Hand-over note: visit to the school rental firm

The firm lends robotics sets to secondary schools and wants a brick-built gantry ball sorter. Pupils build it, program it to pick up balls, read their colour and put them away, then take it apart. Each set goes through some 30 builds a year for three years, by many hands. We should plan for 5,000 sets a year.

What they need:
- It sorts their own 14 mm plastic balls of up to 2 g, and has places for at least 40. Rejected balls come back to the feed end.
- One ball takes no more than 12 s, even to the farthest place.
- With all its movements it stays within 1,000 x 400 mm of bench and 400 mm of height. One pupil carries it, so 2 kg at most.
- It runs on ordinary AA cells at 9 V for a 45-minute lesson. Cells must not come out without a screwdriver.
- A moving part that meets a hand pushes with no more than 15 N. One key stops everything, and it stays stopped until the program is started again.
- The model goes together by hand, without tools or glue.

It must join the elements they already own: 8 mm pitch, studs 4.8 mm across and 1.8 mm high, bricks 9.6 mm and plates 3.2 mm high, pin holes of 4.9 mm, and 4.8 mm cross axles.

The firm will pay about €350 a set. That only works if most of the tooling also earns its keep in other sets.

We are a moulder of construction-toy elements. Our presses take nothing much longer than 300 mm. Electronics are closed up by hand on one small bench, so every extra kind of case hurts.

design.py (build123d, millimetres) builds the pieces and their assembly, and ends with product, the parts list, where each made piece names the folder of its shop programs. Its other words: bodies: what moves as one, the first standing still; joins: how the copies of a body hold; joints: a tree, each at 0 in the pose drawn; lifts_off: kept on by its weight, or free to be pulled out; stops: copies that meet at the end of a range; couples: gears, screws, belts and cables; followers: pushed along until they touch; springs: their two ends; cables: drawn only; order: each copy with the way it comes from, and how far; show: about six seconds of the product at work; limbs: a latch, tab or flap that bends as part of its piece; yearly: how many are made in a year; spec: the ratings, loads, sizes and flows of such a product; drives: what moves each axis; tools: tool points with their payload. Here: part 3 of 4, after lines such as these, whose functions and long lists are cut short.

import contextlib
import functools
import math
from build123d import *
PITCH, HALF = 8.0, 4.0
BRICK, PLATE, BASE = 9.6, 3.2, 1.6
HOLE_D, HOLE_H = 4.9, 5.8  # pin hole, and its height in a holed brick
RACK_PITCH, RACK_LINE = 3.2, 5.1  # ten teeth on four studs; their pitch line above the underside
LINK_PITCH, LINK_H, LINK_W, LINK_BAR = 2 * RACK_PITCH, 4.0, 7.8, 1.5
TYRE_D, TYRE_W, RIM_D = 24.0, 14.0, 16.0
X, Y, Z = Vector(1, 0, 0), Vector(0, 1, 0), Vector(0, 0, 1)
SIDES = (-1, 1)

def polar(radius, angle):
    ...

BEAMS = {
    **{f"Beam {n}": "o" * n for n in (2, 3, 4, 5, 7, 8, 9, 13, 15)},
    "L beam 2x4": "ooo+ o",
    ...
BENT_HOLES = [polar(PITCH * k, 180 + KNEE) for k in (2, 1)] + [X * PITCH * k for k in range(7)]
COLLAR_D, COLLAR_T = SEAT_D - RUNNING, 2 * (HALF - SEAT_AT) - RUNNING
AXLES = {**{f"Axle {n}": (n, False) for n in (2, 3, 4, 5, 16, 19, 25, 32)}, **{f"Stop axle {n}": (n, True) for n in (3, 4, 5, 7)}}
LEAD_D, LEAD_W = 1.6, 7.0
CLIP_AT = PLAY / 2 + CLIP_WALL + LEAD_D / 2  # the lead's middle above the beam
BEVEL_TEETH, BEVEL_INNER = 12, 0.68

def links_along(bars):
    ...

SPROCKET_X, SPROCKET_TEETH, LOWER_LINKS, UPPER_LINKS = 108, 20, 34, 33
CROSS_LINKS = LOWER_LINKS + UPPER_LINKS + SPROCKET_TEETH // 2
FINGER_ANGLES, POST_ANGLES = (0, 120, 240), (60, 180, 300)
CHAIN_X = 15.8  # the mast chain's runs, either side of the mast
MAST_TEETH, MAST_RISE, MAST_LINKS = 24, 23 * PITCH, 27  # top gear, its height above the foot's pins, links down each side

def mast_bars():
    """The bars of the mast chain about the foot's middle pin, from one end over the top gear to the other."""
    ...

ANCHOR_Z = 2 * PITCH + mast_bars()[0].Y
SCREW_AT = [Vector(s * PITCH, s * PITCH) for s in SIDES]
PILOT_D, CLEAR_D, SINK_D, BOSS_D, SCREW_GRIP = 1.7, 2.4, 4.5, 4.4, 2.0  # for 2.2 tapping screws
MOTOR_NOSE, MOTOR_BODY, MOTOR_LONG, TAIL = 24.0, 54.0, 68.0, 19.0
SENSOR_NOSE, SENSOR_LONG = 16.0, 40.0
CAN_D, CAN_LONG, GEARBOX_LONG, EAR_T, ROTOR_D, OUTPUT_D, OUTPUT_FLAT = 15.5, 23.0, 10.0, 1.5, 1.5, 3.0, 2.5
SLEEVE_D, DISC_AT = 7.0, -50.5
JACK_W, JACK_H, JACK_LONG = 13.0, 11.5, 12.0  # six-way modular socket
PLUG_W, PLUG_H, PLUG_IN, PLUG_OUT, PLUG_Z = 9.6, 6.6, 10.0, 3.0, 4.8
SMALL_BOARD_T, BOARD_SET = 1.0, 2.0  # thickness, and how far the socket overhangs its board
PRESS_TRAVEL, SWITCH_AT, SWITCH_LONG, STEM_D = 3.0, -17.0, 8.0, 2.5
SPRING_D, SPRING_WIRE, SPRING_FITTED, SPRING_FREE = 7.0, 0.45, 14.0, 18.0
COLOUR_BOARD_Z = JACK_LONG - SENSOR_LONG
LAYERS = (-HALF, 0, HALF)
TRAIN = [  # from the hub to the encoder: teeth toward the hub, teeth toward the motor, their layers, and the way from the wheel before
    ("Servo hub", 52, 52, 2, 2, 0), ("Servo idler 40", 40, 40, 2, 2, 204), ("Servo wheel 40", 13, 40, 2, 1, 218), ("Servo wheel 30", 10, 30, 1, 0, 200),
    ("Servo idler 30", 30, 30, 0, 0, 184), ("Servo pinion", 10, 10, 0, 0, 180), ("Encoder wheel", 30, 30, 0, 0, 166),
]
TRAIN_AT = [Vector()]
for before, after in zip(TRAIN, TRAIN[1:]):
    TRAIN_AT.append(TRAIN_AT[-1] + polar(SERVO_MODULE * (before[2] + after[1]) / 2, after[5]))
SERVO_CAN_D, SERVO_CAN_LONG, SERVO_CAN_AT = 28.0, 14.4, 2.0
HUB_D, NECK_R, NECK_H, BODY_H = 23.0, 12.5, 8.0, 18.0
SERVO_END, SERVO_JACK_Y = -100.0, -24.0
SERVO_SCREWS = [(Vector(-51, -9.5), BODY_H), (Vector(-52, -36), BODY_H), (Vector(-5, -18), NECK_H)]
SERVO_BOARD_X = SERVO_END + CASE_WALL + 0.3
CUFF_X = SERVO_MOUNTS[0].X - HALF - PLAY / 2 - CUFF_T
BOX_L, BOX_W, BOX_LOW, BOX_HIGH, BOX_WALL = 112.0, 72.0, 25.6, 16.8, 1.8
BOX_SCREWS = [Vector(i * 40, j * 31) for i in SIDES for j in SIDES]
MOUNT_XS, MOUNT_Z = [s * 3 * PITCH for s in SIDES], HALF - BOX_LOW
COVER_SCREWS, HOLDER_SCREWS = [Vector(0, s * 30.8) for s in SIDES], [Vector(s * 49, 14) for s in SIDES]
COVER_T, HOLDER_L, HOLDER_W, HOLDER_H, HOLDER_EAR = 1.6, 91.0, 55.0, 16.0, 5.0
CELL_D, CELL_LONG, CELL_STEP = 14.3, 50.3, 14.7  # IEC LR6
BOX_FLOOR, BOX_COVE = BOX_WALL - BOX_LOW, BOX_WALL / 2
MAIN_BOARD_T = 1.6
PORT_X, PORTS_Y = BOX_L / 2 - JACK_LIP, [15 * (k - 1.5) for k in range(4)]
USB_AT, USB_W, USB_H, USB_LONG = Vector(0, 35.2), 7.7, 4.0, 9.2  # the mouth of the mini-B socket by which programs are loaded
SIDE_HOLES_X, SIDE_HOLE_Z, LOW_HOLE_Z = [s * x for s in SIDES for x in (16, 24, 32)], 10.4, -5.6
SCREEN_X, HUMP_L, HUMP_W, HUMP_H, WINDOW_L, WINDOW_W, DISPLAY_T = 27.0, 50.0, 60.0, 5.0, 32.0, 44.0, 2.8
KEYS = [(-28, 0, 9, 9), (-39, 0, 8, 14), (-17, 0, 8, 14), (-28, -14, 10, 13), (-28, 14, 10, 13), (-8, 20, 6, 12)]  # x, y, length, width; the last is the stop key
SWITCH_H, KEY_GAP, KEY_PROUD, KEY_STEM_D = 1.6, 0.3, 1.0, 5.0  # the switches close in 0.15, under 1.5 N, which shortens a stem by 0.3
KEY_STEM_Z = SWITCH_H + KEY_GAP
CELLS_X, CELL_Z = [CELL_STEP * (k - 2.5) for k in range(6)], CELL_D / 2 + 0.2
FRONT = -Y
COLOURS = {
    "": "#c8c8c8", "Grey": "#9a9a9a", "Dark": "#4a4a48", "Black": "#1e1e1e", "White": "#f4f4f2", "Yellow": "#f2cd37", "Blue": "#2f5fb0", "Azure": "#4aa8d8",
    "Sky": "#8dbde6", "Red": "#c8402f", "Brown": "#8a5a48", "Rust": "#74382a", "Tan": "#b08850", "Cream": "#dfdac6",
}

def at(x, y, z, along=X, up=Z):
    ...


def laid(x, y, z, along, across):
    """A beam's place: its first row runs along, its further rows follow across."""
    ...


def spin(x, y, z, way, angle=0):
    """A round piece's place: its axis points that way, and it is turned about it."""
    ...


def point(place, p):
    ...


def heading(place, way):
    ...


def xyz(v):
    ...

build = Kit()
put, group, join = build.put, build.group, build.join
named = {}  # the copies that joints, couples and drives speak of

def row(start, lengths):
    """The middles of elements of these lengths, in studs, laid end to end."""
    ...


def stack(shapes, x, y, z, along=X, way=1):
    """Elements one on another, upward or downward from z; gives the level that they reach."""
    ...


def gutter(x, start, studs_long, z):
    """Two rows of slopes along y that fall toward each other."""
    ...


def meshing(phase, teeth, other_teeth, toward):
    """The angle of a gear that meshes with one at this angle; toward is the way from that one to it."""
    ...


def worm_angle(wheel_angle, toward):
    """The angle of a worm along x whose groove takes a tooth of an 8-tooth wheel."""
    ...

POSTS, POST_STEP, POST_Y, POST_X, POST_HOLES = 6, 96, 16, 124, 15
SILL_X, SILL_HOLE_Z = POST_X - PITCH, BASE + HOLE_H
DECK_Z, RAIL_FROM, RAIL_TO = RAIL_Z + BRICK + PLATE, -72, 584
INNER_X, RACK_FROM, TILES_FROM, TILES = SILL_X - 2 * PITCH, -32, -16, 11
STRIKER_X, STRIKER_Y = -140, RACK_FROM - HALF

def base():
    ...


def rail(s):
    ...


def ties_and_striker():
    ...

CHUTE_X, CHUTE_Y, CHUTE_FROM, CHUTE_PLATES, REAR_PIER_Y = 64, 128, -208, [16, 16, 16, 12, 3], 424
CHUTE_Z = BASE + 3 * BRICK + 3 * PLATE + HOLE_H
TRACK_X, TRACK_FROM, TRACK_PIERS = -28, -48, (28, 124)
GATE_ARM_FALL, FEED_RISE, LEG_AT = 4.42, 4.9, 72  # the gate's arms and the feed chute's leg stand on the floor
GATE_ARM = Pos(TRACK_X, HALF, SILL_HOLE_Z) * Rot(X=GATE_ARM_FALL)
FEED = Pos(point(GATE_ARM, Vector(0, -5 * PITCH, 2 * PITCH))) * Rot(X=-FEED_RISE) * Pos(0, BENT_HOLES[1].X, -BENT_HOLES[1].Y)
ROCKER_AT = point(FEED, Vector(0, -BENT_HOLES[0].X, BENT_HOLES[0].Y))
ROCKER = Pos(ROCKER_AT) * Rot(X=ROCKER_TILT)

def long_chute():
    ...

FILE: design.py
def rocker():
    """The queue stands against the ramps. When a finger presses the treadle, the lifter tips one ball over them; it falls back by its own weight."""
    with build.within(ROCKER, "rocker"):
        corner = -4 * PITCH
        put("L beam 2x6", laid(PITCH, corner, 0, Y, Z))
        put("Pin 3", [spin(HALF, corner + k * PITCH, 0, -X) for k in (0, 2)], -X, "Blue")
        put("Pin 3", [spin(HALF, corner, PITCH, -X), spin(HALF, PITCH, 0, -X)], -X)
        put("Beam 8", laid(0, corner + PITCH, 0, Y, Z), -X)
        put("Pin 4", [spin(HALF, k * PITCH, 0, X) for k in (3, 4)], X)
        for k in (1, 2):
            put("Beam 2", laid(k * PITCH, 3 * PITCH, 0, Y, Z), X)
        put("Beam 4", laid(3 * PITCH, PITCH, 0, Y, Z), X)
        put("Pin 4", [spin(3 * PITCH + HALF, k * PITCH, 0, X) for k in (1, 2)], X)
        for k in (4, 5):
            put("Beam 2", laid(k * PITCH, PITCH, 0, Y, Z), X)
        named["treadle"] = put("L link", laid(6 * PITCH, 4 * PITCH, 0, -Y, Z), X)  # so far beside the track that the ball passes the colour sensor
    with build.within(Pos(point(ROCKER, Vector(0, corner, PITCH))), "rocker"):
        put("Lifter yoke", laid(0, 0, 0, Y, Z), -X)
        put("Axle 2", [spin(s * PITCH, 0, 2 * PITCH, Z) for s in SIDES], Z, "Tan")
        seat = 3 * PITCH - 6
        put("Stud bush", [at(s * PITCH, 0, seat) for s in SIDES])
        named["lifter"] = put("Lifter", at(0, 0, seat + PITCH), colour="Yellow")
    with build.within(ROCKER, "rocker"):
        put("L beam 2x6", laid(-PITCH, corner, 0, Y, Z), -X)


def gate():
    with group("gate", Z):
        rocker()
        holes = (-5 * PITCH, -6 * PITCH)
        with group("feed chute", -Y, FEED):
            put("Holed brick 1x1", [at(s * PITCH, y, -HOLE_H, Y) for s in SIDES for y in holes])
            put("Jumper", [at(0, y, BRICK - HOLE_H) for y in holes])  # centres the chute on the track
            start, level = holes[0] + HALF, BRICK - HOLE_H + PLATE
            put("Plate 2x14", at(0, start - 7 * PITCH, level, Y))
            put("Plate 2x16", at(0, start - 20 * PITCH, level + PLATE, Y))
            gutter(0, start - 12 * PITCH, 12, level + PLATE)
            gutter(0, start - 28 * PITCH, 16, level + 2 * PLATE)
            stack(["Brick 1x2"] * 3 + ["Leg foot"], 0, -LEG_AT, level, way=-1)
        for s in SIDES:
            with build.within(FEED):
                put("Pin", spin(s * 3 * HALF, holes[0], 0, X), X * s, "Black")
                put("Axle pin", spin(s * 3 * HALF, holes[1], 0, X * s), X * s, "Blue")
                put("Pivot pin", spin(s * 3 * HALF, -BENT_HOLES[0].X, BENT_HOLES[0].Y, -X * s), X * s, "Dark")
                put("Bent beam", laid(s * 2 * PITCH, 0, 0, -Y, Z), X * s)
            with build.within(GATE_ARM):
                put("Beam 7", laid(s * 2 * PITCH, 0, 0, -Y, Z), X * s)
                put("Pin", [spin(s * 5 * HALF, -k * PITCH, z, X) for k, z in ((0, 0), (4, 0), (6, 0), (5, 2 * PITCH))], X * s, "Black")
                put("T beam", laid(s * 3 * PITCH, -4 * PITCH, 0, -Y, Z), X * s)
            put("Holed brick 1x1", at(TRACK_X + s * 3 * PITCH, HALF, BASE, Y), X * s)


def track():
    for y in TRACK_PIERS:
        deck = stack(["Brick 1x3"] * 2 + ["Plate 1x3"] * 2, TRACK_X, y, BASE)
    lanes, (short, long) = [TRACK_X + k * PITCH for k in (-1, 0, 1)], row(TRACK_FROM, [12, 10])
    with group("track deck", Z):
        put("Plate 2x3", at(TRACK_X, TRACK_FROM + 12 * PITCH, deck - PLATE))
        put("Plate 1x12", [at(x, short, deck, Y) for x in lanes])
        put("Plate 1x10", [at(x, long, deck, Y) for x in lanes])
    deck += PLATE
    put("Rail tile", [at(x, y, deck, Y) for x in lanes[::2] for y in row(TRACK_FROM + 3 * PITCH, [6] * 3)], colour="Black")
    middle = [6, 2, 4, 2, 4, 2, 2]
    *tiles, _, end = row(TRACK_FROM, middle)  # the gap before the end stop is a well: the ball sinks 1.3 between the rails and stays
    for y, n in zip(tiles, middle):
        put(f"Tile 1x{n}", at(TRACK_X, y, deck, Y), colour="Dark" if n == 2 else "White")
    put("Plate 1x2", at(TRACK_X, end, deck, Y), colour="Dark")
    put("Tile 1x2", at(TRACK_X, end, deck + PLATE, Y), colour="Dark")
    put("Ramp", [at(x, TRACK_FROM + PITCH, deck, Y) for x in lanes[::2]])
    put("Plate 1x2", [at(x, TRACK_FROM, deck + BRICK, Y) for x in lanes[::2]])
    named["ramp tile"] = put("Tile 1x2", [at(x, TRACK_FROM, deck + BRICK + PLATE, Y) for x in lanes[::2]], colour="Dark")[0]


# ---- Motors, sensors and controller, each built aside in its own frame
def socket_and_board(board, end, way, *parts):
    """A small board with its socket at the case's end and the parts that stand on it."""
    floor = -JACK_H / 2
    with group(f"{board} {len(build.places.get(board, [])) + 1}", way):
        copy = put(board, at(0, floor - SMALL_BOARD_T, end + BOARD_SET, Z, Y))
        socket = put("Socket", at(0, floor, end, Z, Y), Y)
        join("solder", copy, socket, *(put(shape, place, Y) for shape, place in parts))
    return copy, socket


def close_case(socket, end, screw_z):
    put("Screw", [Pos(p + Z * screw_z) for p in SCREW_AT])
    join("snap", put("Plug", at(0, -JACK_H / 2, end, Z, Y), -Z), socket)


def medium_motor(name, place, way, colour, output, angle=0):
    rotor, still, turned = f"{name} rotor", Location(), Rot(Z=angle)
    with group(f"{name} motor", way, place):
        case, gear_in, gear_out = build.unit([("Gearbox", still, None), ("Gearbox input", still, rotor), ("Gearbox output", turned, output)], Z)
        stator, armature = build.unit([("Motor can", Pos(Z=-MOTOR_NOSE), None), ("Motor armature", Pos(Z=-MOTOR_NOSE), rotor)], -Z)
        join("press", stator, case)
        join("press", armature, gear_in, put("Encoder disc", Pos(Z=DISC_AT), -Z, "Black", rotor))
        join("press", gear_out, put("Motor output", turned, Z, "Red", output))
        board, socket = socket_and_board("Encoder board", -MOTOR_LONG, -Y, ("Light barrier", at(0, -JACK_H / 2, DISC_AT, Z, Y)))
        join("solder", stator, board)
        put("Motor back", still, -Z * MOTOR_BODY, colour)
        put("Motor nose", still)
        close_case(socket, -MOTOR_LONG, EAR_T + SCREW_GRIP - MOTOR_NOSE)
    named[name, "gearbox"], named[name, "motor"] = [gear_in, gear_out], [stator, armature]


def touch_sensor(way):
    still = Location()
    with group("touch sensor", way, TOUCH_SENSOR):
        board, socket = socket_and_board("Touch board", -SENSOR_LONG, Z)
        named["switch"], stem = build.unit([("Push switch", still, None), ("Switch stem", still, "plunger")], Y)
        join("solder", board, named["switch"])
        put("Sensor back", still, -Z, "Cream")
        named["spring"] = put("Plunger spring", Pos(Z=SWITCH_AT))
        named["plunger"] = put("Plunger", still, Z, "Red", "plunger")
        join("press", stem, named["plunger"])
        named["touch nose"] = put("Touch nose", still)
        close_case(socket, -SENSOR_LONG, SCREW_GRIP - SENSOR_NOSE)


def colour_sensor(way):
    still = Location()
    with group("colour sensor", way, COLOUR_SENSOR):
        put("Sensor back", still, colour="Blue")
        with group("colour board", Z):
            board = put("Colour board", Pos(Z=COLOUR_BOARD_Z))
            socket = put("Upright socket", at(0, -JACK_H / 2, -SENSOR_LONG, Z, Y), -Z)
            join("solder", board, socket)
        join("glue", put("Colour nose", still), *put("Light guide", [still, Rot(Z=180)]))  # on their shoulders
        close_case(socket, -SENSOR_LONG, SCREW_GRIP - SENSOR_NOSE)


def servo(way):
    angles = [PINION_ANGLE]
    for before, after in zip(TRAIN, TRAIN[1:]):
        angles.append(meshing(angles[-1], before[2], after[1], after[5]))
    wheel = lambda k, way=Z: put(TRAIN[k][0], Pos(TRAIN_AT[k]) * Rot(Z=angles[k]), way, "White" if k else "Red", TRAIN_BODIES[k])
    with group("servo", way, SERVO):
        left = put("Servo shell left", Location())
        join("press", left, *put("Gear pin", [Pos(TRAIN_AT[k] + Z * (-7 if k < 4 else SERVO_CAN_AT - 14)) for k in (1, 2, 3, 4, 6)]))
        floor = SERVO_JACK_Y - JACK_H / 2
        with group("servo board", Z):
            board = put("Servo board", at(SERVO_BOARD_X, floor - SMALL_BOARD_T, 0, X, Y))
            socket = put("Socket", at(SERVO_BOARD_X, floor, 0, X, Y), Y)
            join("solder", board, socket, put("Wide light barrier", at(TRAIN_AT[6].X, floor, LAYERS[0], Z, Y), Y))
            train = {6: wheel(6, Y)}
        train |= {k: wheel(k) for k in (4, 3, 2, 1, 0)}
        with group("servo motor", Z):
            right = put("Servo shell right", Location())
            face = Pos(TRAIN_AT[5] + Z * SERVO_CAN_AT)
            named["travel", "motor"] = build.unit([("Servo can", face * Rot(X=180), None), ("Servo armature", face * Rot(Z=angles[5]) * Rot(X=180), TRAIN_BODIES[5])], -Z)
            train[5] = wheel(5, -Z)
            join("press", named["travel", "motor"][0], right)
            join("press", named["travel", "motor"][1], train[5])
        for p, high in SERVO_SCREWS:
            put("Screw" if high == BODY_H else "Short screw", at(p.X, p.Y, -SCREW_GRIP, X, -Z), -Z)
        join("snap", put("Servo cuff", at(CUFF_X, SERVO_JACK_Y - 0.5, 0, Z, X), -X, "Rust"), left, right)
        join("snap", put("Angled plug", at(SERVO_BOARD_X, floor, 0, X, Y), -X), socket)
    named["train"] = train


def controller():
    with group("controller", Z, CONTROLLER):
        put("Controller base", Location())
        put("Battery holder", Pos(Z=BOX_FLOOR))
        put("Short screw", [Pos(p + Z * (BOX_FLOOR + HOLDER_EAR + COVER_T)) for p in HOLDER_SCREWS])
        with group("main board", Z):
            board = put("Main board", Pos(Z=-MAIN_BOARD_T))
            sockets = {(s, k): put("Socket", at(s * PORT_X, y, 0, -X * s)) for s in SIDES for k, y in enumerate(PORTS_Y)}
            join("solder", board, *sockets.values(), put("USB socket", Pos(USB_AT)))
        with group("controller top", Z):
            top = put("Controller top", Location(), colour="White")
            join("glue", top, put("Display", Pos(SCREEN_X, 0, BOX_HIGH + HUMP_H - BOX_WALL), -Z))
            named["keypad"] = put("Keypad", Location(), -Z)
        put("Screw", [at(p.X, p.Y, -MAIN_BOARD_T - SCREW_GRIP, X, -Z) for p in BOX_SCREWS], -Z)
        for k, x in enumerate(CELLS_X):
            way = Y * (-1) ** k
            put("Cell", spin(x, -way.Y * CELL_LONG / 2, BOX_FLOOR + CELL_Z, way), -Z)
        put("Battery cover", Pos(Z=-BOX_LOW), -Z)
        put("Short screw", [at(p.X, p.Y, -BOX_LOW - COVER_T, X, -Z) for p in COVER_SCREWS], -Z)
        for s, k in PORTS.values():
            join("snap", put("Plug", at(s * PORT_X, PORTS_Y[k], 0, -X * s), X * s), sockets[s, k])
        behind = lambda x, y=0: spin(x, BOX_W / 2 + y, SIDE_HOLE_Z, Y)
        put("Pin", [behind(x) for x in STUBS_X], Y, "Black")
        put("Pin joiner", [behind(x, PITCH) for x in STUBS_X], Y)
        put("Lead clip", BOX_CLIP, Y)


# ---- Bridge, carriage and mast stand on one grid of holes: gy counts pitches behind the mast's axis, gz pitches above the wheels' axles
MAST_Y, AXLE_Z = 79, DECK_Z + PLATE + TYRE_D / 2


def gy(pitches):
    return MAST_Y + PITCH * pitches


def gz(pitches):
    return AXLE_Z + PITCH * pitches


CHASSIS_X, CHASSIS_Y = 60, gy(8)

GUIDE_X, CHEEK_X, WHEEL_X, LINK_X, TOWER_X, JOINER_X, END_X = 84, 92, 104, SILL_X, POST_X, 132, 148
WHEEL_YS, PINION_Y, TIE_YS = (gy(4), gy(13)), gy(16), (gy(8), gy(10))
GUIDE_Y, GUIDE_Z, ROW_Z, BEAM_Z, LONG_AXLE_Z = gy(4), gz(-2.5), gz(3), gz(5), gz(9)
SHAFT_Y, ROD_Y, CHAIN_Y, REAR_Y = gy(3), gy(-1), gy(1), gy(2)
ROD_ZS, CORNER_X, CORNER_ZS, WORM_Y, WORM_Z = (gz(4), gz(6)), 3 * PITCH, (gz(3), gz(7)), gy(5), gz(8)
FOOT_Z = 115
HEAD_Z, TOP_Z = FOOT_Z - 2 * PITCH, FOOT_Z + MAST_RISE
PINION_ANGLE = -((PINION_Y - RACK_FROM) % RACK_PITCH) * 360 / (SPROCKET_TEETH * RACK_PITCH)
SPLINE_ANGLE = meshing(0, 16, 16, 90)
GRIP_ANGLE = worm_angle(SPLINE_ANGLE, 180)
CHAIN_TURN = 360 / (16 * RACK_PITCH)  # degrees of a corner gear for a millimetre of the mast


def corner_angle(s, z):
    """Sets a gap of a corner gear at the nearest bar of the mast chain."""
    nearest = min((bar.Y + FOOT_Z - z for bar in mast_bars()), key=abs)
    return 90 + 90 * s - s * nearest * CHAIN_TURN + 180 / 16


STUB_ANGLE = worm_angle(corner_angle(-1, CORNER_ZS[1]), 270)
LIFT_ANGLE = meshing(STUB_ANGLE, 12, 24, math.degrees(math.atan2(LONG_AXLE_Z - WORM_Z, SHAFT_Y - WORM_Y)))
BEVEL_ANGLE = 180 / BEVEL_TEETH - GRIP_ANGLE
SERVO = spin(CHASSIS_X - HALF, PINION_Y, AXLE_Z, X)
LIFT_MOTOR = spin(-TOWER_X - HALF, SHAFT_Y, LONG_AXLE_Z, X)
CROSS_MOTOR = spin(-SPROCKET_X, REAR_Y + HALF, BEAM_Z, FRONT)
GRIP_MOTOR = spin(LINK_X, SHAFT_Y + 3 * HALF, BEAM_Z, FRONT)
TOUCH_SENSOR = spin(STRIKER_X, gy(-1.5), gz(1), FRONT, 180)
COLOUR_SENSOR = at(-5 * PITCH, MAST_Y, HEAD_Z - 9 * HALF, -Y, -Z)
CONTROLLER = Pos(-3 * HALF, gy(10), gz(1.5) + BOX_LOW)
PORTS = {"travel": (1, 0), "lift": (1, 1), "cross": (1, 2), "grip": (1, 3), "touch": (-1, 2), "colour": (-1, 3)}
# Three clips hold the colour sensor's lead
FOOT_CLIP, HEAD_CLIP = (spin(x, gy(1.5), z, Y, 180) for x, z in ((-2 * PITCH, FOOT_Z + PITCH), (0, TOP_Z - 4 * PITCH)))
BOX_CLIP = spin(-2 * PITCH, BOX_W / 2, SIDE_HOLE_Z, Y)
STUBS_X = (-4 * PITCH, 2 * PITCH)  # two pin joiners stand out of the controller's rear side
TRAIN_BODIES = ["pinions", "servo idler 1", "servo wheel 2", "servo wheel 3", "servo idler 4", "travel rotor", "encoder wheel"]


def wheel_unit(body, place, way, axle, axle_at):
    with group(body, way, place, body):
        join("press", put("Wheel", Location()), named.setdefault(body, put("Tyre", Location())))
        put(axle, Pos(Z=axle_at))


def chassis():
    """The far frame carries the servo; two cross members hold the controller between them and reach the near cradle."""
    inner, front, rear, level = CHASSIS_X - 3 * PITCH, gy(5), gy(15), gz(2)
    put("Frame 5x7", at(inner, gy(6), AXLE_Z))
    put("Pin 3", [spin(inner + HALF, CHASSIS_Y + k * PITCH, AXLE_Z, X) for k in SIDES], [X * 9, Z * 20], "Blue")
    put("Beam 3", laid(inner + PITCH, CHASSIS_Y - PITCH, AXLE_Z, Y, Z), [X * 17, Z * 20])
    servo([X * 9, -Z * 60])
    controller()
    put("Cradle", laid(-GUIDE_X, gy(6), AXLE_Z, Y, Z), -X)
    for shape, y, way in (("Front cross member", front, FRONT), ("Rear cross member", rear, Y)):
        spots = [(-GUIDE_X, gz(1)), (-GUIDE_X, level), *((CONTROLLER.position.X + x, level) for x in MOUNT_XS)]
        put("Pin", [spin(x, y - way.Y * HALF, z, Y) for x, z in spots], way, "Black")
        put(shape, laid(-GUIDE_X, y, level, X, -Z), way)
    put("Pin", [spin(inner + k * PITCH, front + HALF, AXLE_Z, Y) for k in (1, 3)], FRONT, "Black")
    put("Beam 5", laid(inner, front, AXLE_Z, X, Z), FRONT)
    legs = (inner, inner + 4 * PITCH)
    put("Pin", [spin(x, front - HALF, z, Y) for x in legs for z in (AXLE_Z, level)], FRONT, "Black")
    put("U link 5", laid(inner, gy(4), level, X, -Z), FRONT)
    put("Pin", [spin(x, gy(3.5), gz(1), Y) for x in legs], FRONT, "Blue")
    put("Beam 5", laid(inner, SHAFT_Y, gz(1), X, Z), FRONT)
    for s in SIDES:
        hangers = [(s * GUIDE_X, gy(k)) for k in (7, 10)]
        if s > 0:  # the far frame has its hole a pitch ahead of the hanger
            put("Pin", spin(GUIDE_X, gy(6), gz(-0.5), Z), -Z, "Black")
        put("Pin 3", [spin(x, y, gz(-0.5), -Z) for x, y in hangers[s > 0:]], -Z, "Blue")
        put("Beam 8", at(s * GUIDE_X, SHAFT_Y, gz(-1), Y), -Z)
        if s > 0:
            put("Pin", spin(*hangers[0], gz(-1.5), Z), -Z, "Black")
        put("Pin joiner", [at(x, y, GUIDE_Z) for x, y in hangers], -Z)
        wheel_unit(f"guide wheel {s + 1}", Pos(s * GUIDE_X, GUIDE_Y, GUIDE_Z), -Z, "Axle 4", 0)
        put("Pin", [spin(x, y, GUIDE_Z - PITCH, Z) for x, y in hangers], -Z, "Black")
        put("Beam 8", at(s * GUIDE_X, SHAFT_Y, gz(-4), Y), -Z)


def side_frame(s):
    out, joint = X * s, s * (GUIDE_X + HALF)
    put("Pin", [spin(joint, gy(k), AXLE_Z, X) for k in ((7, 9) if s > 0 else (6, 14))], out, "Black")
    put("Pin 3", spin(joint, TIE_YS[0], AXLE_Z, out), out, "Blue")
    with group(f"cheek {s + 1}", out):
        put("Beam 15", laid(s * CHEEK_X, REAR_Y, AXLE_Z, Y, Z), colour="Black" if s > 0 else "")
        put("Pin", [spin(joint, y, AXLE_Z, X) for y in (SHAFT_Y, WORM_Y if s > 0 else REAR_Y)], -out, "Black")
        if s < 0:
            put("L beam 2x6", laid(-GUIDE_X, SHAFT_Y, AXLE_Z, Z, -Y), -out)
        else:
            put("U link 3", laid(GUIDE_X, SHAFT_Y, gz(2), Y, -Z), -out, "Black")
            put("Beam 3", laid(GUIDE_X, SHAFT_Y, WORM_Z, Y, Z), -out, "Black")
            put("Pin", [spin(joint, gy(k), z, X) for z in (gz(2), WORM_Z) for k in (3, 4, 5)], out, "Black")
            put("Beam 9", [laid(CHEEK_X, gy(k), gz(1), Z, Y) for k in (3, 4, 5)], out, "Black")
    put("Pin", spin(s * (CHEEK_X + HALF), TIE_YS[1], AXLE_Z, X), out, "Black")
    put("Pin joiner", [spin(s * WHEEL_X, y, AXLE_Z, X) for y in TIE_YS], out)
    put("Pin 3", [spin(s * (LINK_X - HALF), y, AXLE_Z, out) for y in TIE_YS], out, "Blue")
    put("L link", [laid(s * LINK_X, y, AXLE_Z, Z, -Y) for y in TIE_YS], out)
    put("Pin", [spin(s * (LINK_X + HALF), y + dy, z, X) for y in TIE_YS for dy, z in ((-PITCH, AXLE_Z), (0, ROW_Z))], out, "Black")
    for k, y in enumerate(WHEEL_YS):
        wheel_unit(f"wheel {s + 1}{k}", spin(s * WHEEL_X, y, AXLE_Z, out), out, "Axle 5", HALF)
        put("Bush", spin(s * LINK_X, y, AXLE_Z, X), out, body=f"wheel {s + 1}{k}")


def tower(s):
    out = X * s
    with group(f"tower {s + 1}", out):
        put("Motor tower" if s < 0 else "L beam 3x9", laid(s * TOWER_X, REAR_Y, ROW_Z, Y, Z))
        if s < 0:
            put("Pin 3", [spin(HALF - TOWER_X, y, ROW_Z, X) for y in (gy(4), WORM_Y)], X, "Black")
            put("Beam 3", laid(-LINK_X, SHAFT_Y, ROW_Z, Y, Z), X)
            medium_motor("cross", CROSS_MOTOR, X, "Sky", "cross sprocket")
            put("Pin", [spin(-TOWER_X - HALF, SHAFT_Y + k * PITCH, LONG_AXLE_Z, X) for k in SIDES], out)
            medium_motor("lift", LIFT_MOTOR, out, "Yellow", "lift shaft", LIFT_ANGLE)
            put("Pin 3", [spin(-TOWER_X - HALF, y, ROW_Z, out) for y in (REAR_Y, SHAFT_Y)], out, "Black")
        else:
            put("Pin", [spin(TOWER_X - HALF, gy(k), ROW_Z, X) for k in (5, 7)], -X, "Black")
            medium_motor("grip", GRIP_MOTOR, -X, "Red", "grip bevel", BEVEL_ANGLE)
            put("Axle 2", GRIP_MOTOR * Rot(Z=BEVEL_ANGLE), FRONT, "Red", "grip bevel")
            named["motor bevel"] = put("Bevel gear", spin(LINK_X, SHAFT_Y, BEAM_Z, FRONT, BEVEL_ANGLE) * Rot(X=180), [FRONT * PITCH, -X * 30], body="grip bevel")
            put("Pin", spin(TOWER_X + HALF, REAR_Y, ROW_Z, X), out, "Black")
        put("Pin", spin(s * (TOWER_X + HALF), REAR_Y, BEAM_Z, X), out, "Black")
        put("Link block", laid(s * JOINER_X, REAR_Y, ROD_ZS[1], -Z, Y), out)
        if s < 0:
            put("Spacer", spin(-JOINER_X, SHAFT_Y, ROW_Z, X), out)
            touch_sensor(out)


def carriage():
    corner, guides = (-CORNER_X, CORNER_ZS[0]), [(s * PITCH, z) for s in SIDES for z in CORNER_ZS]
    named["rear frame"] = put("Frame 5x7", laid(corner[0], REAR_Y, corner[1], X, Z))
    put("Pin", spin(2 * PITCH, REAR_Y, CORNER_ZS[0] + HALF, Z), [Z * 9, FRONT * 20], "Black")
    named["dog"] = put("Chain dog", at(2 * PITCH, REAR_Y, ROD_ZS[0]), [Z * 9, FRONT * 20], "Dark")
    put("Spacer", [at(0, REAR_Y, z) for z in ROD_ZS], FRONT)
    named["grip wheel"] = put("Sliding gear 8", spin(0, REAR_Y, BEAM_Z, Z, SPLINE_ANGLE), FRONT, "Red", "grip wheel")
    named["guides"] = put("Rod guide", [laid(x, MAST_Y, z, -X, Z) for x, z in guides], FRONT)
    with group("worm cage", Y):
        put("Cross beam", laid(-PITCH, SHAFT_Y, CORNER_ZS[0], Z, X))
        named["grip worm"] = put("Sliding worm", spin(0, SHAFT_Y, BEAM_Z, X, GRIP_ANGLE), X, body="grip worm")
        put("Cross beam", laid(PITCH, SHAFT_Y, CORNER_ZS[0], Z, X), X)
    named["front frame"] = put("Frame 5x7", laid(corner[0], ROD_Y, corner[1], X, Z), FRONT)
    cheek, stub = -CORNER_X - PITCH, lambda x: spin(x, WORM_Y, WORM_Z, X, STUB_ANGLE)
    put("Pin", [spin(cheek + HALF, REAR_Y, z, X) for z in (BEAM_Z, ROD_ZS[1])], -X, "Black")
    put("Gear cheek", laid(cheek, CHAIN_Y, BEAM_Z, Y, Z), -X)
    put("Pin", spin(cheek + HALF, REAR_Y, LONG_AXLE_Z, X), X, "Red")
    put("Spigot spacer", spin(-CORNER_X, SHAFT_Y, LONG_AXLE_Z, X), X)
    named["lift wheel"] = put("Sliding gear 24", spin(-2 * PITCH, SHAFT_Y, LONG_AXLE_Z, X, LIFT_ANGLE), [X * 2, Z * 30], body="lift wheel")
    put("Axle 5", spin(cheek / 2, WORM_Y, gz(10), X), X)
    for x in (-CORNER_X, -2 * PITCH, -PITCH):
        put("Bush", spin(x, WORM_Y, gz(10), X), X)
    with build.within(body="lift worm"):  # the cheek lies between the axle's head and the worm, and takes the thrust both ways
        put("Stop axle 5", stub(cheek / 2) * Rot(X=180), -X * 6 * PITCH, "Blue")
        named["lift worm"] = put("Worm", stub(-CORNER_X), X)
        named["stub gear"] = put("Gear 12", stub(-2 * PITCH), X)
        put("Bush", stub(-PITCH), X)
    put("Spigot spacer", spin(-PITCH, SHAFT_Y, LONG_AXLE_Z, -X), X, "Yellow")
    put("T cheek", laid(0, WORM_Y, WORM_Z, Z, -Y), X)


def corner_gears():
    for s in SIDES:
        for k, z in enumerate(CORNER_ZS):
            body, driven = f"corner gear {s + 1}{k}", s < 0 < k
            on_axle = lambda y: spin(s * CORNER_X, y, z, FRONT, corner_angle(s, z))
            named[body] = put("Gear 16", on_axle(MAST_Y), X * s, body=body)
            put("Stop axle 7" if driven else "Stop axle 4", on_axle(ROD_Y + (3 if driven else 1.5) * PITCH), FRONT * 8 * PITCH, "Brown", body)
            if driven:
                named["worm wheel"] = put("Gear 8", on_axle(WORM_Y), Y, body=body)


def gripper():
    """One gear turns three finger axles; their levers swing the rubber fingers in from a circle of 24.6. They reach a ball of 14.2 at 70 degrees,
    and close on it until the motor's current rises; with no ball they meet each other, which is the axis's zero."""
    with group("gripper", Y, Pos(0, MAST_Y, HEAD_Z)):
        named["head"] = put("Gripper head", Location())
        named["chain pin"] = put("Chain pin", spin(-CHAIN_X, -HALF, ANCHOR_Z, Y), Y)
        join("press", named["head"], named["chain pin"])
        on = lambda p, z, angle=0: Pos(p + Z * z) * Rot(Z=angle)
        put("Axle 3", [on(polar(PITCH, a), -PITCH) for a in POST_ANGLES], -Z)
        centre = Vector()
        put("Axle 4", on(centre, -HALF), -Z, "Black", "sun")
        named["sun 16"] = put("Gear 16", on(centre, PITCH), Z, body="sun")
        named["sun"] = put("Finger gear", on(centre, -PITCH), -Z, "Dark", "sun")
        for k, a in enumerate(FINGER_ANGLES):
            named[f"finger {k}"] = put("Finger gear", on(polar(PITCH, a), -PITCH, a), -Z, "Dark", f"finger {k}")
        put("Gripper disc", on(centre, -14), -Z)
        put("Gripper disc", on(centre, -18), -Z)
        for k, a in enumerate(FINGER_ANGLES):
            with group(f"finger {k}", -Z, on(polar(PITCH, a), 0, a), f"finger {k}"):
                put("Finger lever", Pos(Z=-26))
                put("Axle 4", Pos(Z=-3 * HALF), Z, "Black")
                put("Half bush", Pos(Z=-22), Z, "Yellow")
                put("Axle 3", Pos(PITCH, 0, -9 * HALF), -Z, "Black")
                put("Half bush", Pos(PITCH, 0, -30), -Z, "Yellow")
                for z in (-9 * HALF, -11 * HALF):
                    named["fingertip", k] = put("Finger", at(PITCH, 0, z, Y), -Z)


def mast():
    with group("mast foot", -Z * 20 * PITCH, body="mast"):
        hanger, low = -CORNER_X, FOOT_Z - 4 * PITCH
        pins = lambda y, *spots: [spin(x, y, z, Y) for x, z in spots]
        put("L beam 2x4", laid(hanger, gy(-2), FOOT_Z, X, -Z))
        put("Pin 4", pins(gy(-1.5), (hanger, FOOT_Z), (hanger, FOOT_Z - PITCH), (-2 * PITCH, FOOT_Z)), Y, "Black")
        put("Pin 4", pins(gy(-1.5), (-PITCH, FOOT_Z)), Y)
        put("Axle pin", spin(0, gy(-1.5), FOOT_Z, FRONT), Y, "Blue")
        plates = lambda y: (put("L beam 3x5", laid(-2 * PITCH, y, FOOT_Z, X, Z), Y), put("Beam 5", laid(hanger, y, low, Z, X), Y))
        plates(ROD_Y)
        put("Pin 3", pins(gy(-0.5), (PITCH, FOOT_Z), (2 * PITCH, FOOT_Z)), Y)
        put("Pin 3", pins(gy(-0.5), (hanger, low), (hanger, HEAD_Z)), Y, "Blue")
        put("Beam 2", laid(hanger, MAST_Y, FOOT_Z - PITCH, Z, X), Y)
        colour_sensor(Y)
        named["foot sockets"] = put("Rod socket", [laid(s * PITCH, MAST_Y, FOOT_Z, Z, X) for s in SIDES], Y)
        gripper()
        plates(CHAIN_Y)
        put("Lead clip", FOOT_CLIP, Y)
        with build.within(spin(0, REAR_Y, HEAD_Z, Z, SPLINE_ANGLE), "grip spline"):
            named["spline 16"] = put("Gear 16", Pos(Z=PITCH), Y)
            named["spline"] = put("Axle 19", Pos(Z=8 * PITCH), Z, "Black")
            put("Bush", Pos(Z=-PITCH), -Z * 10)
        put("Axle 16", [at(s * PITCH, MAST_Y, FOOT_Z + 9.5 * PITCH) for s in SIDES], Z, "Black")
    with group("mast head", Z, body="mast"):
        low = TOP_Z - 4 * PITCH
        put("H frame", laid(-PITCH, ROD_Y, low, X, Z))
        put("Pin 3", [spin(s * PITCH, gy(-0.5), low, Y) for s in SIDES], Y)
        named["head sockets"] = put("Rod socket", [laid(s * PITCH, MAST_Y, low, -Z, X) for s in SIDES], Y)
        put("Axle 3", spin(0, MAST_Y, TOP_Z, FRONT), Y, "Black")
        put("Gear 24", spin(0, MAST_Y, TOP_Z, FRONT), Y, "Dark")
        put("H frame", laid(-PITCH, CHAIN_Y, low, X, Z), Y)
        put("Pin 3", [spin(s * PITCH, gy(-1.5), TOP_Z, FRONT) for s in SIDES], FRONT, "Blue")
        for k in (-2, -3):
            put("Beam 3", laid(-PITCH, gy(k), TOP_Z, X, Z), FRONT)
        put("Lead clip", HEAD_CLIP, Y)
    with build.within(at(0, MAST_Y, FOOT_Z, -X, Y), "mast"):
        chain = [named["chain pin"]]
        for place in links_along(mast_bars())[::-1]:
            chain.append(put("Link", place, heading(place, Y), "Dark"))
            join("snap", *chain[-2:])
        join("snap", chain[-1], named["head"])
        named["links"] = chain[:0:-1]


def end_block(s):
    out, low = X * s, ROD_ZS[0]
    named["end block", s], _ = put("Socket beam", [laid(s * (SPROCKET_X - PITCH + i * HALF / 2), ROD_Y, low, Z, Y) for i in SIDES], out)
    put("Cross block", [laid(s * SPROCKET_X, y, low, Z, X) for y in (ROD_Y, MAST_Y)], out)
    put("Block 2x3", laid(s * LINK_X, ROD_Y, low, Y, Z), out)
    put("Axle 2", [spin(s * (LINK_X - HALF), MAST_Y, z, X) for z in ROD_ZS], out, "Black")
    body = "cross sprocket" if s < 0 else "cross idler"
    put("Stop axle 5" if s < 0 else "Stop axle 3", spin(s * SPROCKET_X, CHAIN_Y if s < 0 else MAST_Y, BEAM_Z, FRONT), FRONT, body=body)
    named[body] = put("Gear 20", spin(s * SPROCKET_X, CHAIN_Y, BEAM_Z, FRONT), Y, "Black", body)

    def posts(y, way):
        put("Axle joiner", laid(s * JOINER_X, y, ROD_ZS[1], X, Z), way)
        with group(f"end post {s + 1} {y}", way):
            put("Axle joiner", laid(s * JOINER_X, y, low, X, Z))
            put("Axle pin", spin(s * (END_X - HALF), y, low, -out), out, "Blue")
            put("End post", laid(s * END_X, y, low, Z, Y), out)

    posts(ROD_Y, out)
    put("Pin 4", spin(s * JOINER_X, ROD_Y + HALF, low, Y), Y)
    put("Pin 4", spin(s * JOINER_X, ROD_Y + HALF, ROD_ZS[1], Y), Y, "Blue")
    put("Pin 3", spin(s * END_X, ROD_Y + HALF, ROD_ZS[1], Y), Y, "Blue")
    put("Spacer", [spin(s * x, MAST_Y, z, Y) for x, z in ((JOINER_X, low), (JOINER_X, ROD_ZS[1]), (END_X, ROD_ZS[1]))], Y)
    posts(CHAIN_Y, Y)


def bridge():
    with group("bridge", Z * 200, body="bridge"):
        chassis()
        for s in SIDES:
            side_frame(s)
        on_shaft = lambda x: spin(x, PINION_Y, AXLE_Z, X, PINION_ANGLE)
        put("Axle 32", on_shaft(0), X * 260, "Black", "pinions")
        for s in SIDES:
            named["pinion", s] = put("Pinion 20", on_shaft(s * SILL_X), X * s, "Azure", "pinions")  # the far one keeps the bridge square
            put("Beam 13", laid(s * TOWER_X, WHEEL_YS[0], AXLE_Z, Y, Z), X * s)
            tower(s)
        with group("cross beam", FRONT * 80):
            with build.within(body="carriage"):
                carriage()
            mast()
            corner_gears()
            put("Axle 32", [spin(0, ROD_Y, z, X) for z in ROD_ZS], X * 200, "Black")
            for s in SIDES:
                end_block(s)
            named["cross chain"] = put("Cross chain", spin(0, CHAIN_Y, BEAM_Z, FRONT), "wound")
        with build.within(body="grip shaft"):
            on_shaft = lambda x: spin(x, SHAFT_Y, BEAM_Z, X, GRIP_ANGLE)
            named["shaft bevel"] = put("Bevel gear", on_shaft(LINK_X) * Rot(X=180), [-X * HALF, Z * 60])
            put("Bush", on_shaft(CHEEK_X + PITCH))
            named["grip shaft"] = put("Axle 25", on_shaft(3 * HALF), X * 260, "Black")
        with build.within(body="lift shaft"):
            on_shaft = lambda x: spin(x, SHAFT_Y, LONG_AXLE_Z, X, LIFT_ANGLE)
            put("Bush", on_shaft(GUIDE_X), colour="Black")  # keeps the shaft in its motor
            named["lift shaft"] = put("Axle 32", on_shaft(-PITCH), X * 260, "Black")


base()
long_chute()
gate()
track()
for side in SIDES:
    rail(side)
ties_and_striker()
bridge()


@functools.cache
def piece(shape):
    return globals()["make_" + shape.lower().replace(" ", "_")]()


def copies(name):
    return [place * piece(build.kinds[name][0]) for place in build.places[name]]


if __name__ == "__main__":
    assembly = Compound(children=[
        *copies("Grey baseplate"),  # Grey baseplate
        *copies("Brick 1x10"),  # Brick 1x10
        *copies("Holed brick 1x2"),  # Holed brick 1x2
        *copies("Brace foot"),  # Brace foot
        *copies("Yellow slope"),  # Yellow slope
        *copies("Brick 2x4"),  # Brick 2x4
        *copies("Tile 2x2"),  # Tile 2x2
        *copies("Plate 2x4"),  # Plate 2x4
        *copies("Plate 1x2"),  # Plate 1x2
        *copies("Plate 2x16"),  # Plate 2x16
        *copies("Plate 2x12"),  # Plate 2x12
        *copies("Plate 2x3"),  # Plate 2x3
        *copies("Plate 2x14"),  # Plate 2x14
        *copies("Plate 4x4"),  # Plate 4x4
        *copies("Tile 1x4"),  # Tile 1x4
        *copies("Dark pivot pin"),  # Dark pivot pin
        *copies("L beam 2x6"),  # L beam 2x6
        *copies("Blue pin 3"),  # Blue pin 3
        *copies("Pin 3"),  # Pin 3
        *copies("Beam 8"),  # Beam 8
        *copies("Pin 4"),  # Pin 4
        *copies("Beam 2"),  # Beam 2
        *copies("Beam 4"),  # Beam 4
        *copies("L link"),  # L link
        *copies("Lifter yoke"),  # Lifter yoke
        *copies("Tan axle 2"),  # Tan axle 2
        *copies("Stud bush"),  # Stud bush
        *copies("Yellow lifter"),  # Yellow lifter
        *copies("Holed brick 1x1"),  # Holed brick 1x1
        *copies("Jumper"),  # Jumper
        *copies("Brick 1x2"),  # Brick 1x2
        *copies("Leg foot"),  # Leg foot
        *copies("Black pin"),  # Black pin
        *copies("Blue axle pin"),  # Blue axle pin
        *copies("Bent beam"),  # Bent beam
        *copies("Beam 7"),  # Beam 7
        *copies("T beam"),  # T beam
        *copies("Brick 1x3"),  # Brick 1x3
        *copies("Plate 1x3"),  # Plate 1x3
        *copies("Plate 1x12"),  # Plate 1x12
        *copies("Plate 1x10"),  # Plate 1x10
        *copies("Black rail tile"),  # Black rail tile
        *copies("White tile 1x6"),  # White tile 1x6
        *copies("Dark tile 1x2"),  # Dark tile 1x2
        *copies("White tile 1x4"),  # White tile 1x4
        *copies("Dark plate 1x2"),  # Dark plate 1x2
        *copies("Ramp"),  # Ramp
        *copies("Brick 2x10"),  # Brick 2x10
        *copies("Plate 2x6"),  # Plate 2x6
        *copies("Tile 2x6"),  # Tile 2x6
        *copies("Plate 2x2"),  # Plate 2x2
        *copies("Rack"),  # Rack
        *copies("Beam 15"),  # Beam 15
        *copies("Striker arm"),  # Striker arm
        *copies("Dark block 3x3"),  # Dark block 3x3
        *copies("Dark stud pin"),  # Dark stud pin
        *copies("Frame 5x7"),  # Frame 5x7
        *copies("Beam 3"),  # Beam 3
        *copies("Servo shell left"),  # Servo shell left
        *copies("Gear pin"),  # Gear pin
        *copies("Servo board"),  # Servo board
        *copies("Socket"),  # Socket
        *copies("Wide light barrier"),  # Wide light barrier
        *copies("White encoder wheel"),  # White encoder wheel
        *copies("White servo idler 30"),  # White servo idler 30
        *copies("White servo wheel 30"),  # White servo wheel 30
        *copies("White servo wheel 40"),  # White servo wheel 40
        *copies("White servo idler 40"),  # White servo idler 40
        *copies("Red servo hub"),  # Red servo hub
        *copies("Servo shell right"),  # Servo shell right
        *copies("Servo can"),  # Servo can
        *copies("Servo armature"),  # Servo armature
        *copies("White servo pinion"),  # White servo pinion
        *copies("Screw"),  # Screw
        *copies("Short screw"),  # Short screw
        *copies("Rust servo cuff"),  # Rust servo cuff
        *copies("Angled plug"),  # Angled plug
        *copies("Controller base"),  # Controller base
        *copies("Battery holder"),  # Battery holder
        *copies("Main board"),  # Main board
        *copies("USB socket"),  # USB socket
        *copies("White controller top"),  # White controller top
        *copies("Display"),  # Display
        *copies("Keypad"),  # Keypad
        *copies("Cell"),  # Cell
        *copies("Battery cover"),  # Battery cover
        *copies("Plug"),  # Plug
        *copies("Pin joiner"),  # Pin joiner
        *copies("Lead clip"),  # Lead clip
        *copies("Cradle"),  # Cradle
        *copies("Front cross member"),  # Front cross member
        *copies("Rear cross member"),  # Rear cross member
        *copies("Beam 5"),  # Beam 5
        *copies("U link 5"),  # U link 5
        *copies("Blue pin"),  # Blue pin
        *copies("Wheel"),  # Wheel
        *copies("Tyre"),  # Tyre
        *copies("Axle 4"),  # Axle 4
        *copies("Axle 5"),  # Axle 5
        *copies("Bush"),  # Bush
        *copies("Black beam 15"),  # Black beam 15
        *copies("Black u link 3"),  # Black u link 3
        *copies("Black beam 3"),  # Black beam 3
        *copies("Black beam 9"),  # Black beam 9
        *copies("Black axle 32"),  # Black axle 32
        *copies("Azure pinion 20"),  # Azure pinion 20
        *copies("Beam 13"),  # Beam 13
        *copies("Motor tower"),  # Motor tower
        *copies("Black pin 3"),  # Black pin 3
        *copies("Gearbox"),  # Gearbox
        *copies("Gearbox input"),  # Gearbox input
        *copies("Gearbox output"),  # Gearbox output
        *copies("Motor can"),  # Motor can
        *copies("Motor armature"),  # Motor armature
        *copies("Black encoder disc"),  # Black encoder disc
        *copies("Red motor output"),  # Red motor output
        *copies("Encoder board"),  # Encoder board
        *copies("Light barrier"),  # Light barrier
        *copies("Sky motor back"),  # Sky motor back
        *copies("Motor nose"),  # Motor nose
        *copies("Pin"),  # Pin
        *copies("Yellow motor back"),  # Yellow motor back
        *copies("Link block"),  # Link block
        *copies("Spacer"),  # Spacer
        *copies("Touch board"),  # Touch board
        *copies("Push switch"),  # Push switch
        *copies("Switch stem"),  # Switch stem
        *copies("Cream sensor back"),  # Cream sensor back
        *copies("Plunger spring"),  # Plunger spring
        *copies("Red plunger"),  # Red plunger
        *copies("Touch nose"),  # Touch nose
        *copies("L beam 3x9"),  # L beam 3x9
        *copies("Red motor back"),  # Red motor back
        *copies("Red axle 2"),  # Red axle 2
        *copies("Bevel gear"),  # Bevel gear
        *copies("Dark chain dog"),  # Dark chain dog
        *copies("Red sliding gear 8"),  # Red sliding gear 8
        *copies("Rod guide"),  # Rod guide
        *copies("Cross beam"),  # Cross beam
        *copies("Sliding worm"),  # Sliding worm
        *copies("Gear cheek"),  # Gear cheek
        *copies("Red pin"),  # Red pin
        *copies("Spigot spacer"),  # Spigot spacer
        *copies("Sliding gear 24"),  # Sliding gear 24
        *copies("Blue stop axle 5"),  # Blue stop axle 5
        *copies("Worm"),  # Worm
        *copies("Gear 12"),  # Gear 12
        *copies("Yellow spigot spacer"),  # Yellow spigot spacer
        *copies("T cheek"),  # T cheek
        *copies("L beam 2x4"),  # L beam 2x4
        *copies("Black pin 4"),  # Black pin 4
        *copies("L beam 3x5"),  # L beam 3x5
        *copies("Blue sensor back"),  # Blue sensor back
        *copies("Colour board"),  # Colour board
        *copies("Upright socket"),  # Upright socket
        *copies("Colour nose"),  # Colour nose
        *copies("Light guide"),  # Light guide
        *copies("Rod socket"),  # Rod socket
        *copies("Gripper head"),  # Gripper head
        *copies("Chain pin"),  # Chain pin
        *copies("Axle 3"),  # Axle 3
        *copies("Black axle 4"),  # Black axle 4
        *copies("Gear 16"),  # Gear 16
        *copies("Dark finger gear"),  # Dark finger gear
        *copies("Gripper disc"),  # Gripper disc
        *copies("Finger lever"),  # Finger lever
        *copies("Yellow half bush"),  # Yellow half bush
        *copies("Black axle 3"),  # Black axle 3
        *copies("Finger"),  # Finger
        *copies("Black axle 19"),  # Black axle 19
        *copies("Black axle 16"),  # Black axle 16
        *copies("H frame"),  # H frame
        *copies("Dark gear 24"),  # Dark gear 24
        *copies("Dark link"),  # Dark link
        *copies("Brown stop axle 4"),  # Brown stop axle 4
        *copies("Brown stop axle 7"),  # Brown stop axle 7
        *copies("Gear 8"),  # Gear 8
        *copies("Socket beam"),  # Socket beam
        *copies("Cross block"),  # Cross block
        *copies("Block 2x3"),  # Block 2x3
        *copies("Black axle 2"),  # Black axle 2
        *copies("Stop axle 5"),  # Stop axle 5
        *copies("Black gear 20"),  # Black gear 20
        *copies("Axle joiner"),  # Axle joiner
        *copies("End post"),  # End post
        *copies("Blue pin 4"),  # Blue pin 4
        *copies("Stop axle 3"),  # Stop axle 3
        *copies("Cross chain"),  # Cross chain
        *copies("Black axle 25"),  # Black axle 25
        *copies("Black bush"),  # Black bush
    ])

BOUGHT = {  # name, finish, material, grams
    "Cross chain": (f"link chain {LINK_PITCH} pitch, {CROSS_LINKS} links", "#4a4a48 plastic", "acetal (POM)", 9.3),
    **{part: ("planetary gearbox 15.5 mm 48:1", "black plastic", "acetal (POM)", grams) for part, grams in (("Gearbox", 1.5), ("Gearbox input", 0.1), ("Gearbox output", 1.2))},
    **dict.fromkeys(("Motor can", "Motor armature"), ("DC motor 15.5 x 23, 9 V 3 W, with rear shaft and bent terminals", "zinc steel", "mild steel S235", 6)),
    **dict.fromkeys(("Servo can", "Servo armature"), ("DC motor 28 x 14.4, 9 V 4 W", "zinc steel", "mild steel S235", 14)),
    **dict.fromkeys(("Push switch", "Switch stem"), ("push switch 8 x 8, 30 V 0.1 A, 3 mm travel", "black plastic", "PA6", 0.3)),
    "Chain pin": ("grooved pin ISO 8740 1.5 x 8", "steel", "free-cutting steel 11SMnPb30", 0.1),
    "Light barrier": ("two-channel light barrier, 2 mm gap", "black plastic", "PC", 0.1),
    "Wide light barrier": ("two-channel light barrier, 4 mm gap", "black plastic", "PC", 0.2),
    "Socket": ("modular socket 6P6C 1.5 A", "#8c8c8c plastic", "PBT-GF30", 1.6),
    "Upright socket": ("modular socket 6P6C 1.5 A, top entry, surface mount", "#8c8c8c plastic", "PBT-GF30", 1.6),
    "USB socket": ("USB mini-B socket", "zinc steel", "mild steel S235", 0.6),
    "Plug": ("modular plug 6P6C 1.5 A", "clear", "PC", 0.8),
    "Angled plug": ("right-angle modular plug 6P6C 1.5 A", "clear", "PC", 1.0),
    "Battery holder": ("battery holder 6 x AA with spring contacts", "black plastic", "PP", 22),
    "Cell": ("CELL AA", "zinc steel", "mild steel S235", 23),
    "Display": ("graphic LCD module 178 x 128, 3.3 V", "#b4bab2 plastic", "glass", 11),
}
STANDARD = {"Screw": "TAPPING 2.2x9.5", "Short screw": "TAPPING 2.2x6.5", "Gear pin": "ISO2338 2x14"}
OTHER_MATERIALS = {  # material and finish
    **dict.fromkeys(("Tyre", "Finger"), ("TPE", "black rubber")),
    **dict.fromkeys(("Main board", "Servo board", "Encoder board", "Touch board", "Colour board"), ("FR4", "#1f6b3a plastic")),
    "Keypad": ("silicone", "#d8d8d8 plastic"),
    "Light guide": ("PC", "clear"),
    "Plunger spring": ("spring steel", "steel"),
}
ACETAL = {"Pin", "Pin 3", "Pin 4", "Pivot pin", "Axle pin", "Stud pin", "Lead clip", "Rod guide", "Link", "Chain dog", "Worm", "Sliding worm", "Motor output", "Encoder disc", "Pinion 20",
          *AXLES, *(wheel[0] for wheel in TRAIN), *(shape for shape, _ in build.kinds.values() if "gear" in shape.lower().split() and shape not in BEAMS)}


def material_of(shape):
    return OTHER_MATERIALS[shape][0] if shape in OTHER_MATERIALS else "acetal (POM)" if shape in ACETAL else "ABS"


def entry(shape, colour):
    if shape in STANDARD:
        return {"bought": STANDARD[shape]}
    if shape in BOUGHT:
        return dict(zip(("bought", "finish", "material", "grams"), BOUGHT[shape]))
    finish = OTHER_MATERIALS[shape][1] if shape in OTHER_MATERIALS else f"{COLOURS[colour]} plastic"
    return {"folder": shape.lower().replace(" ", "_"), "material": material_of(shape), "finish": finish}


def hinge(moves, on, where, axis, **more):
    return {"name": moves, "type": "hinge", "on": on, "moves": moves, "at": xyz(where), "axis": xyz(axis), **more}


def slide(name, moves, on, where, axis, reach):
    return {"name": name, "type": "slide", "on": on, "moves": moves, "at": xyz(where), "axis": xyz(axis), "range": reach}


def couple(follows, drive, ratio, follower, driver, **more):
    return {"follows": follows, "drive": drive, **({"ratio": round(ratio, 5)} if ratio else {}), "between": [follower, driver], **more}


def key(number, x, y, long, wide):
    """A key of the rubber mat: the stem closes the switch after 0.45, and the rubber takes the rest."""
    box = [[x + s * (long / 2 + 0.1), y + s * (wide / 2 + 0.1), z] for s, z in zip(SIDES, (KEY_STEM_Z - 0.1, BOX_HIGH + KEY_PROUD + 0.2))]
    root = point(CONTROLLER, Vector(x - 2 * PITCH, y, BOX_HIGH - BOX_WALL))
    return {"name": f"key {number}", "of": named["keypad"], "box": box, "at": xyz(root), "axis": xyz(Y), "range": [0, 3.2]}


def link_at(s, z):
    """The link of the mast chain that lies beside a corner gear."""
    bars = mast_bars()
    return min(zip(named["links"], bars, bars[1:]), key=lambda link: ((link[1] + link[2]) / 2 - Vector(-s * CHAIN_X, z - FOOT_Z)).length)[0]


def clipped(place):
    """A lead's way into and out of a clip."""
    return [Axis(point(place, Vector(0, s * COLLAR_D / 2, CLIP_AT)), heading(place, Y)) for s in SIDES]


def cable(d, finish, start, start_way, via, end, end_way, bodies=()):
    """A lead that leaves its start and reaches its end in the given ways, by points or axes; the first of them may ride on other bodies than the bridge."""
    points = [start, *(p.position if isinstance(p, Axis) else Vector(p) for p in via), end]
    turns = zip(via, points, points[1:], points[2:])
    ways = [start_way, *(p.direction if isinstance(p, Axis) else (b - a).normalized() + (c - b).normalized() for p, a, b, c in turns), end_way]
    return {"d": d, "finish": finish, "through": [[body, xyz(p), xyz(way.normalized())] for body, p, way in zip([*bodies, *["bridge"] * len(points)], points, ways)]}


def lead(port, place, end, via, bodies=()):
    """From the plug in the end of a motor or sensor to its port."""
    return to_port(port, point(place, Vector(0, PLUG_Z - JACK_H / 2, end - PLUG_OUT)), heading(place, -Z), via, bodies)


def to_port(port, start, way, via, bodies=()):
    s, k = PORTS[port]
    return cable(LEAD_D, "black rubber", start, way, via, point(CONTROLLER, Vector(s * (PORT_X + PLUG_OUT), PORTS_Y[k], PLUG_Z)), -X * s, bodies)


def wire(place, colour, start, start_way, end, end_way, d):
    return cable(d, f"{colour} plastic", point(place, start), heading(place, start_way), [], point(place, end), heading(place, end_way))


WIRE_D, CELL_WIRE_D, POLES = 0.8, 1.2, ((1, "red"), (-1, "black"))  # 28 and 24 AWG
ON_MAST = [(-38.5, 80.8, 110.5), Axis((-37, 85, 112.3), (1, 3, 0)), (-31, 92, 112.3), Axis((-23, 93, 113), X), (-18, 93, 115), *clipped(FOOT_CLIP), (-14, 92.5, 131),
           Axis((-9.5, 91, 133), (3, -1, 0)), (-3, 86, 134), (0, 80.5, 139), (0, MAST_Y, 148), (0, MAST_Y, 240), (0, 81, 250), (0, 90, 257), *clipped(HEAD_CLIP), (-3, 104, 289)]
TRAVEL, CROSS, LIFT, GRIP_TURN, GEARBOX_RATIO = [-93.5, 318.5], [-68.2, 68.2], [-45.8, 27], 110.6, 48
ROCKER_TURN, ON_BALL, OFF_BALL = 12.4, 74, 68
MOTORS = {"cross": (CROSS_MOTOR, "cross sprocket"), "lift": (LIFT_MOTOR, "lift shaft"), "grip": (GRIP_MOTOR, "grip bevel")}
CORNERS = [(f"corner gear {s + 1}{k}", s, z) for s in SIDES for k, z in enumerate(CORNER_ZS)]
ROAD_WHEELS = [(f"wheel {s + 1}{k}", s, y) for s in SIDES for k, y in enumerate(WHEEL_YS)]
TOOL_AT = [0, MAST_Y, HEAD_Z - 11 * HALF]

product = {
    "name": "Brick-built gantry ball sorter",
    "yearly": 5000,
    "pieces": {name: entry(*kind) for name, kind in build.kinds.items()},
    "bodies": build.bodies,
    "joins": build.all_joins(),
    # Each axis finds its zero at a stop, by its motor's current. The program keeps the gripper clear of the base: it lifts to 18 before it crosses
    # the long chute, keeps at 0 or lower beside the near rail, and goes below -14 only over the pockets and the treadle.
    "joints": [
        slide("travel", "bridge", "frame", (0, CHASSIS_Y, AXLE_Z), Y, TRAVEL) | {"lifts_off": True},  # the bridge only rests on its rails
        slide("cross", "carriage", "bridge", (0, ROD_Y, BEAM_Z), X, CROSS),
        slide("lift", "mast", "carriage", (0, MAST_Y, BEAM_Z), Z, LIFT),
        hinge("sun", "mast", (0, MAST_Y, HEAD_Z), -Z, name="grip", range=[0, GRIP_TURN]),
        *(hinge(f"finger {k}", "mast", Vector(0, MAST_Y, HEAD_Z) + polar(PITCH, a), Z) for k, a in enumerate(FINGER_ANGLES)),
        hinge("grip spline", "mast", (0, REAR_Y, HEAD_Z), Z),
        hinge("grip wheel", "carriage", (0, REAR_Y, BEAM_Z), Z),
        hinge("grip worm", "carriage", (0, SHAFT_Y, BEAM_Z), X),
        hinge("grip shaft", "bridge", (CHEEK_X, SHAFT_Y, BEAM_Z), X),
        *(hinge(body, "carriage", (s * CORNER_X, MAST_Y, z), FRONT) for body, s, z in CORNERS),
        hinge("lift worm", "carriage", (-CORNER_X, WORM_Y, WORM_Z), X),
        hinge("lift wheel", "carriage", (-2 * PITCH, SHAFT_Y, LONG_AXLE_Z), X),
        hinge("cross idler", "bridge", (SPROCKET_X, CHAIN_Y, BEAM_Z), FRONT),
        *(hinge(body, "bridge", place.position, heading(place, Z)) for name, (place, output) in MOTORS.items() for body in (output, f"{name} rotor")),
        *(hinge(body, "bridge", point(SERVO, p), X) for body, p in zip(TRAIN_BODIES, TRAIN_AT)),
        *(hinge(body, "bridge", (s * WHEEL_X, y, AXLE_Z), X) for body, s, y in ROAD_WHEELS),
        *(hinge(f"guide wheel {s + 1}", "bridge", (s * GUIDE_X, GUIDE_Y, GUIDE_Z), Z) for s in SIDES),
        slide("plunger", "plunger", "bridge", TOUCH_SENSOR.position, Y, [0, PRESS_TRAVEL]),
        hinge("long chute", "frame", (CHUTE_X, CHUTE_Y, CHUTE_Z), X, range=[0, 12], holds_by="load"),  # lies on its rear pier until a finger presses its paddle
        hinge("rocker", "frame", ROCKER_AT, -X, range=[0, ROCKER_TURN]),
    ],
    "stops": [
        {"joint": "travel", "at": TRAVEL[1], "between": [named["wheel 01"], named["wheel stop", -1]]},
        {"joint": "travel", "at": TRAVEL[0], "between": [named["plunger"], named["striker"]]},
        *({"joint": "cross", "at": end, "between": [named["front frame"], named["end block", s]]} for s, end in zip(SIDES, CROSS)),
        {"joint": "lift", "at": LIFT[0], "between": [named["head sockets"][0], named["guides"][1]]},
        {"joint": "lift", "at": LIFT[1], "between": [named["foot sockets"][0], named["guides"][0]]},
        {"joint": "grip", "at": GRIP_TURN, "between": [named["fingertip", 0], named["fingertip", 1]]},
        {"joint": "plunger", "at": 0, "between": [named["plunger"], named["touch nose"]]},
        {"joint": "plunger", "at": PRESS_TRAVEL, "between": [named["plunger"], named["switch"]]},
        {"joint": "long chute", "at": 0, "between": [named["chute floor"][-1], named["chute rest"]]},
        {"joint": "rocker", "at": ROCKER_TURN, "between": [named["lifter"], named["ramp tile"]]},
    ],
    "couples": [
        couple("pinions", "travel", -360 / (SPROCKET_TEETH * RACK_PITCH), named["pinion", -1], named["racks", -1][int((PINION_Y - RACK_FROM) // (4 * PITCH))]),
        *(couple(TRAIN_BODIES[k], TRAIN_BODIES[k - 1], -TRAIN[k - 1][2] / TRAIN[k][1], named["train"][k], named["train"][k - 1]) for k in range(1, len(TRAIN))),
        couple("cross sprocket", "cross", None, named["dog"], named["cross sprocket"], belt=named["cross chain"]),
        couple("cross idler", "cross sprocket", None, named["cross idler"], named["cross sprocket"], belt=named["cross chain"]),
        *(couple(body, "lift", -s * CHAIN_TURN, named[body], link_at(s, z)) for body, s, z in CORNERS),
        couple("lift worm", "corner gear 01", 8, named["lift worm"], named["worm wheel"]),
        couple("lift wheel", "lift worm", -12 / 24, named["lift wheel"], named["stub gear"]),
        couple("lift shaft", "lift wheel", 1, named["lift shaft"], named["lift wheel"]),
        *(couple(f"finger {k}", "grip", 1, named[f"finger {k}"], named["sun"]) for k in range(len(FINGER_ANGLES))),
        couple("grip spline", "grip", 1, named["spline 16"], named["sun 16"]),
        couple("grip wheel", "grip spline", 1, named["grip wheel"], named["spline"]),
        couple("grip worm", "grip wheel", 8, named["grip worm"], named["grip wheel"]),
        couple("grip shaft", "grip worm", 1, named["grip shaft"], named["grip worm"]),
        couple("grip bevel", "grip shaft", -1, named["motor bevel"], named["shaft bevel"]),
        *(couple(f"{name} rotor", output, GEARBOX_RATIO, *named[name, "gearbox"], unit=True) for name, (_, output) in MOTORS.items()),
    ],
    "followers": [
        {"joint": "plunger", "between": [named["plunger"], named["striker"]], "toward": -1},
        {"joint": "rocker", "between": [named["treadle"], named["fingertip", 1]], "toward": -1},
    ],
    "limbs": [key(number, *size) for number, size in enumerate(KEYS, 1)],
    "springs": [{"copy": named["spring"], "from": ["bridge", xyz(point(TOUCH_SENSOR, Z * SWITCH_AT))], "to": ["plunger", xyz(point(TOUCH_SENSOR, Z * (SWITCH_AT + SPRING_FITTED)))]}],
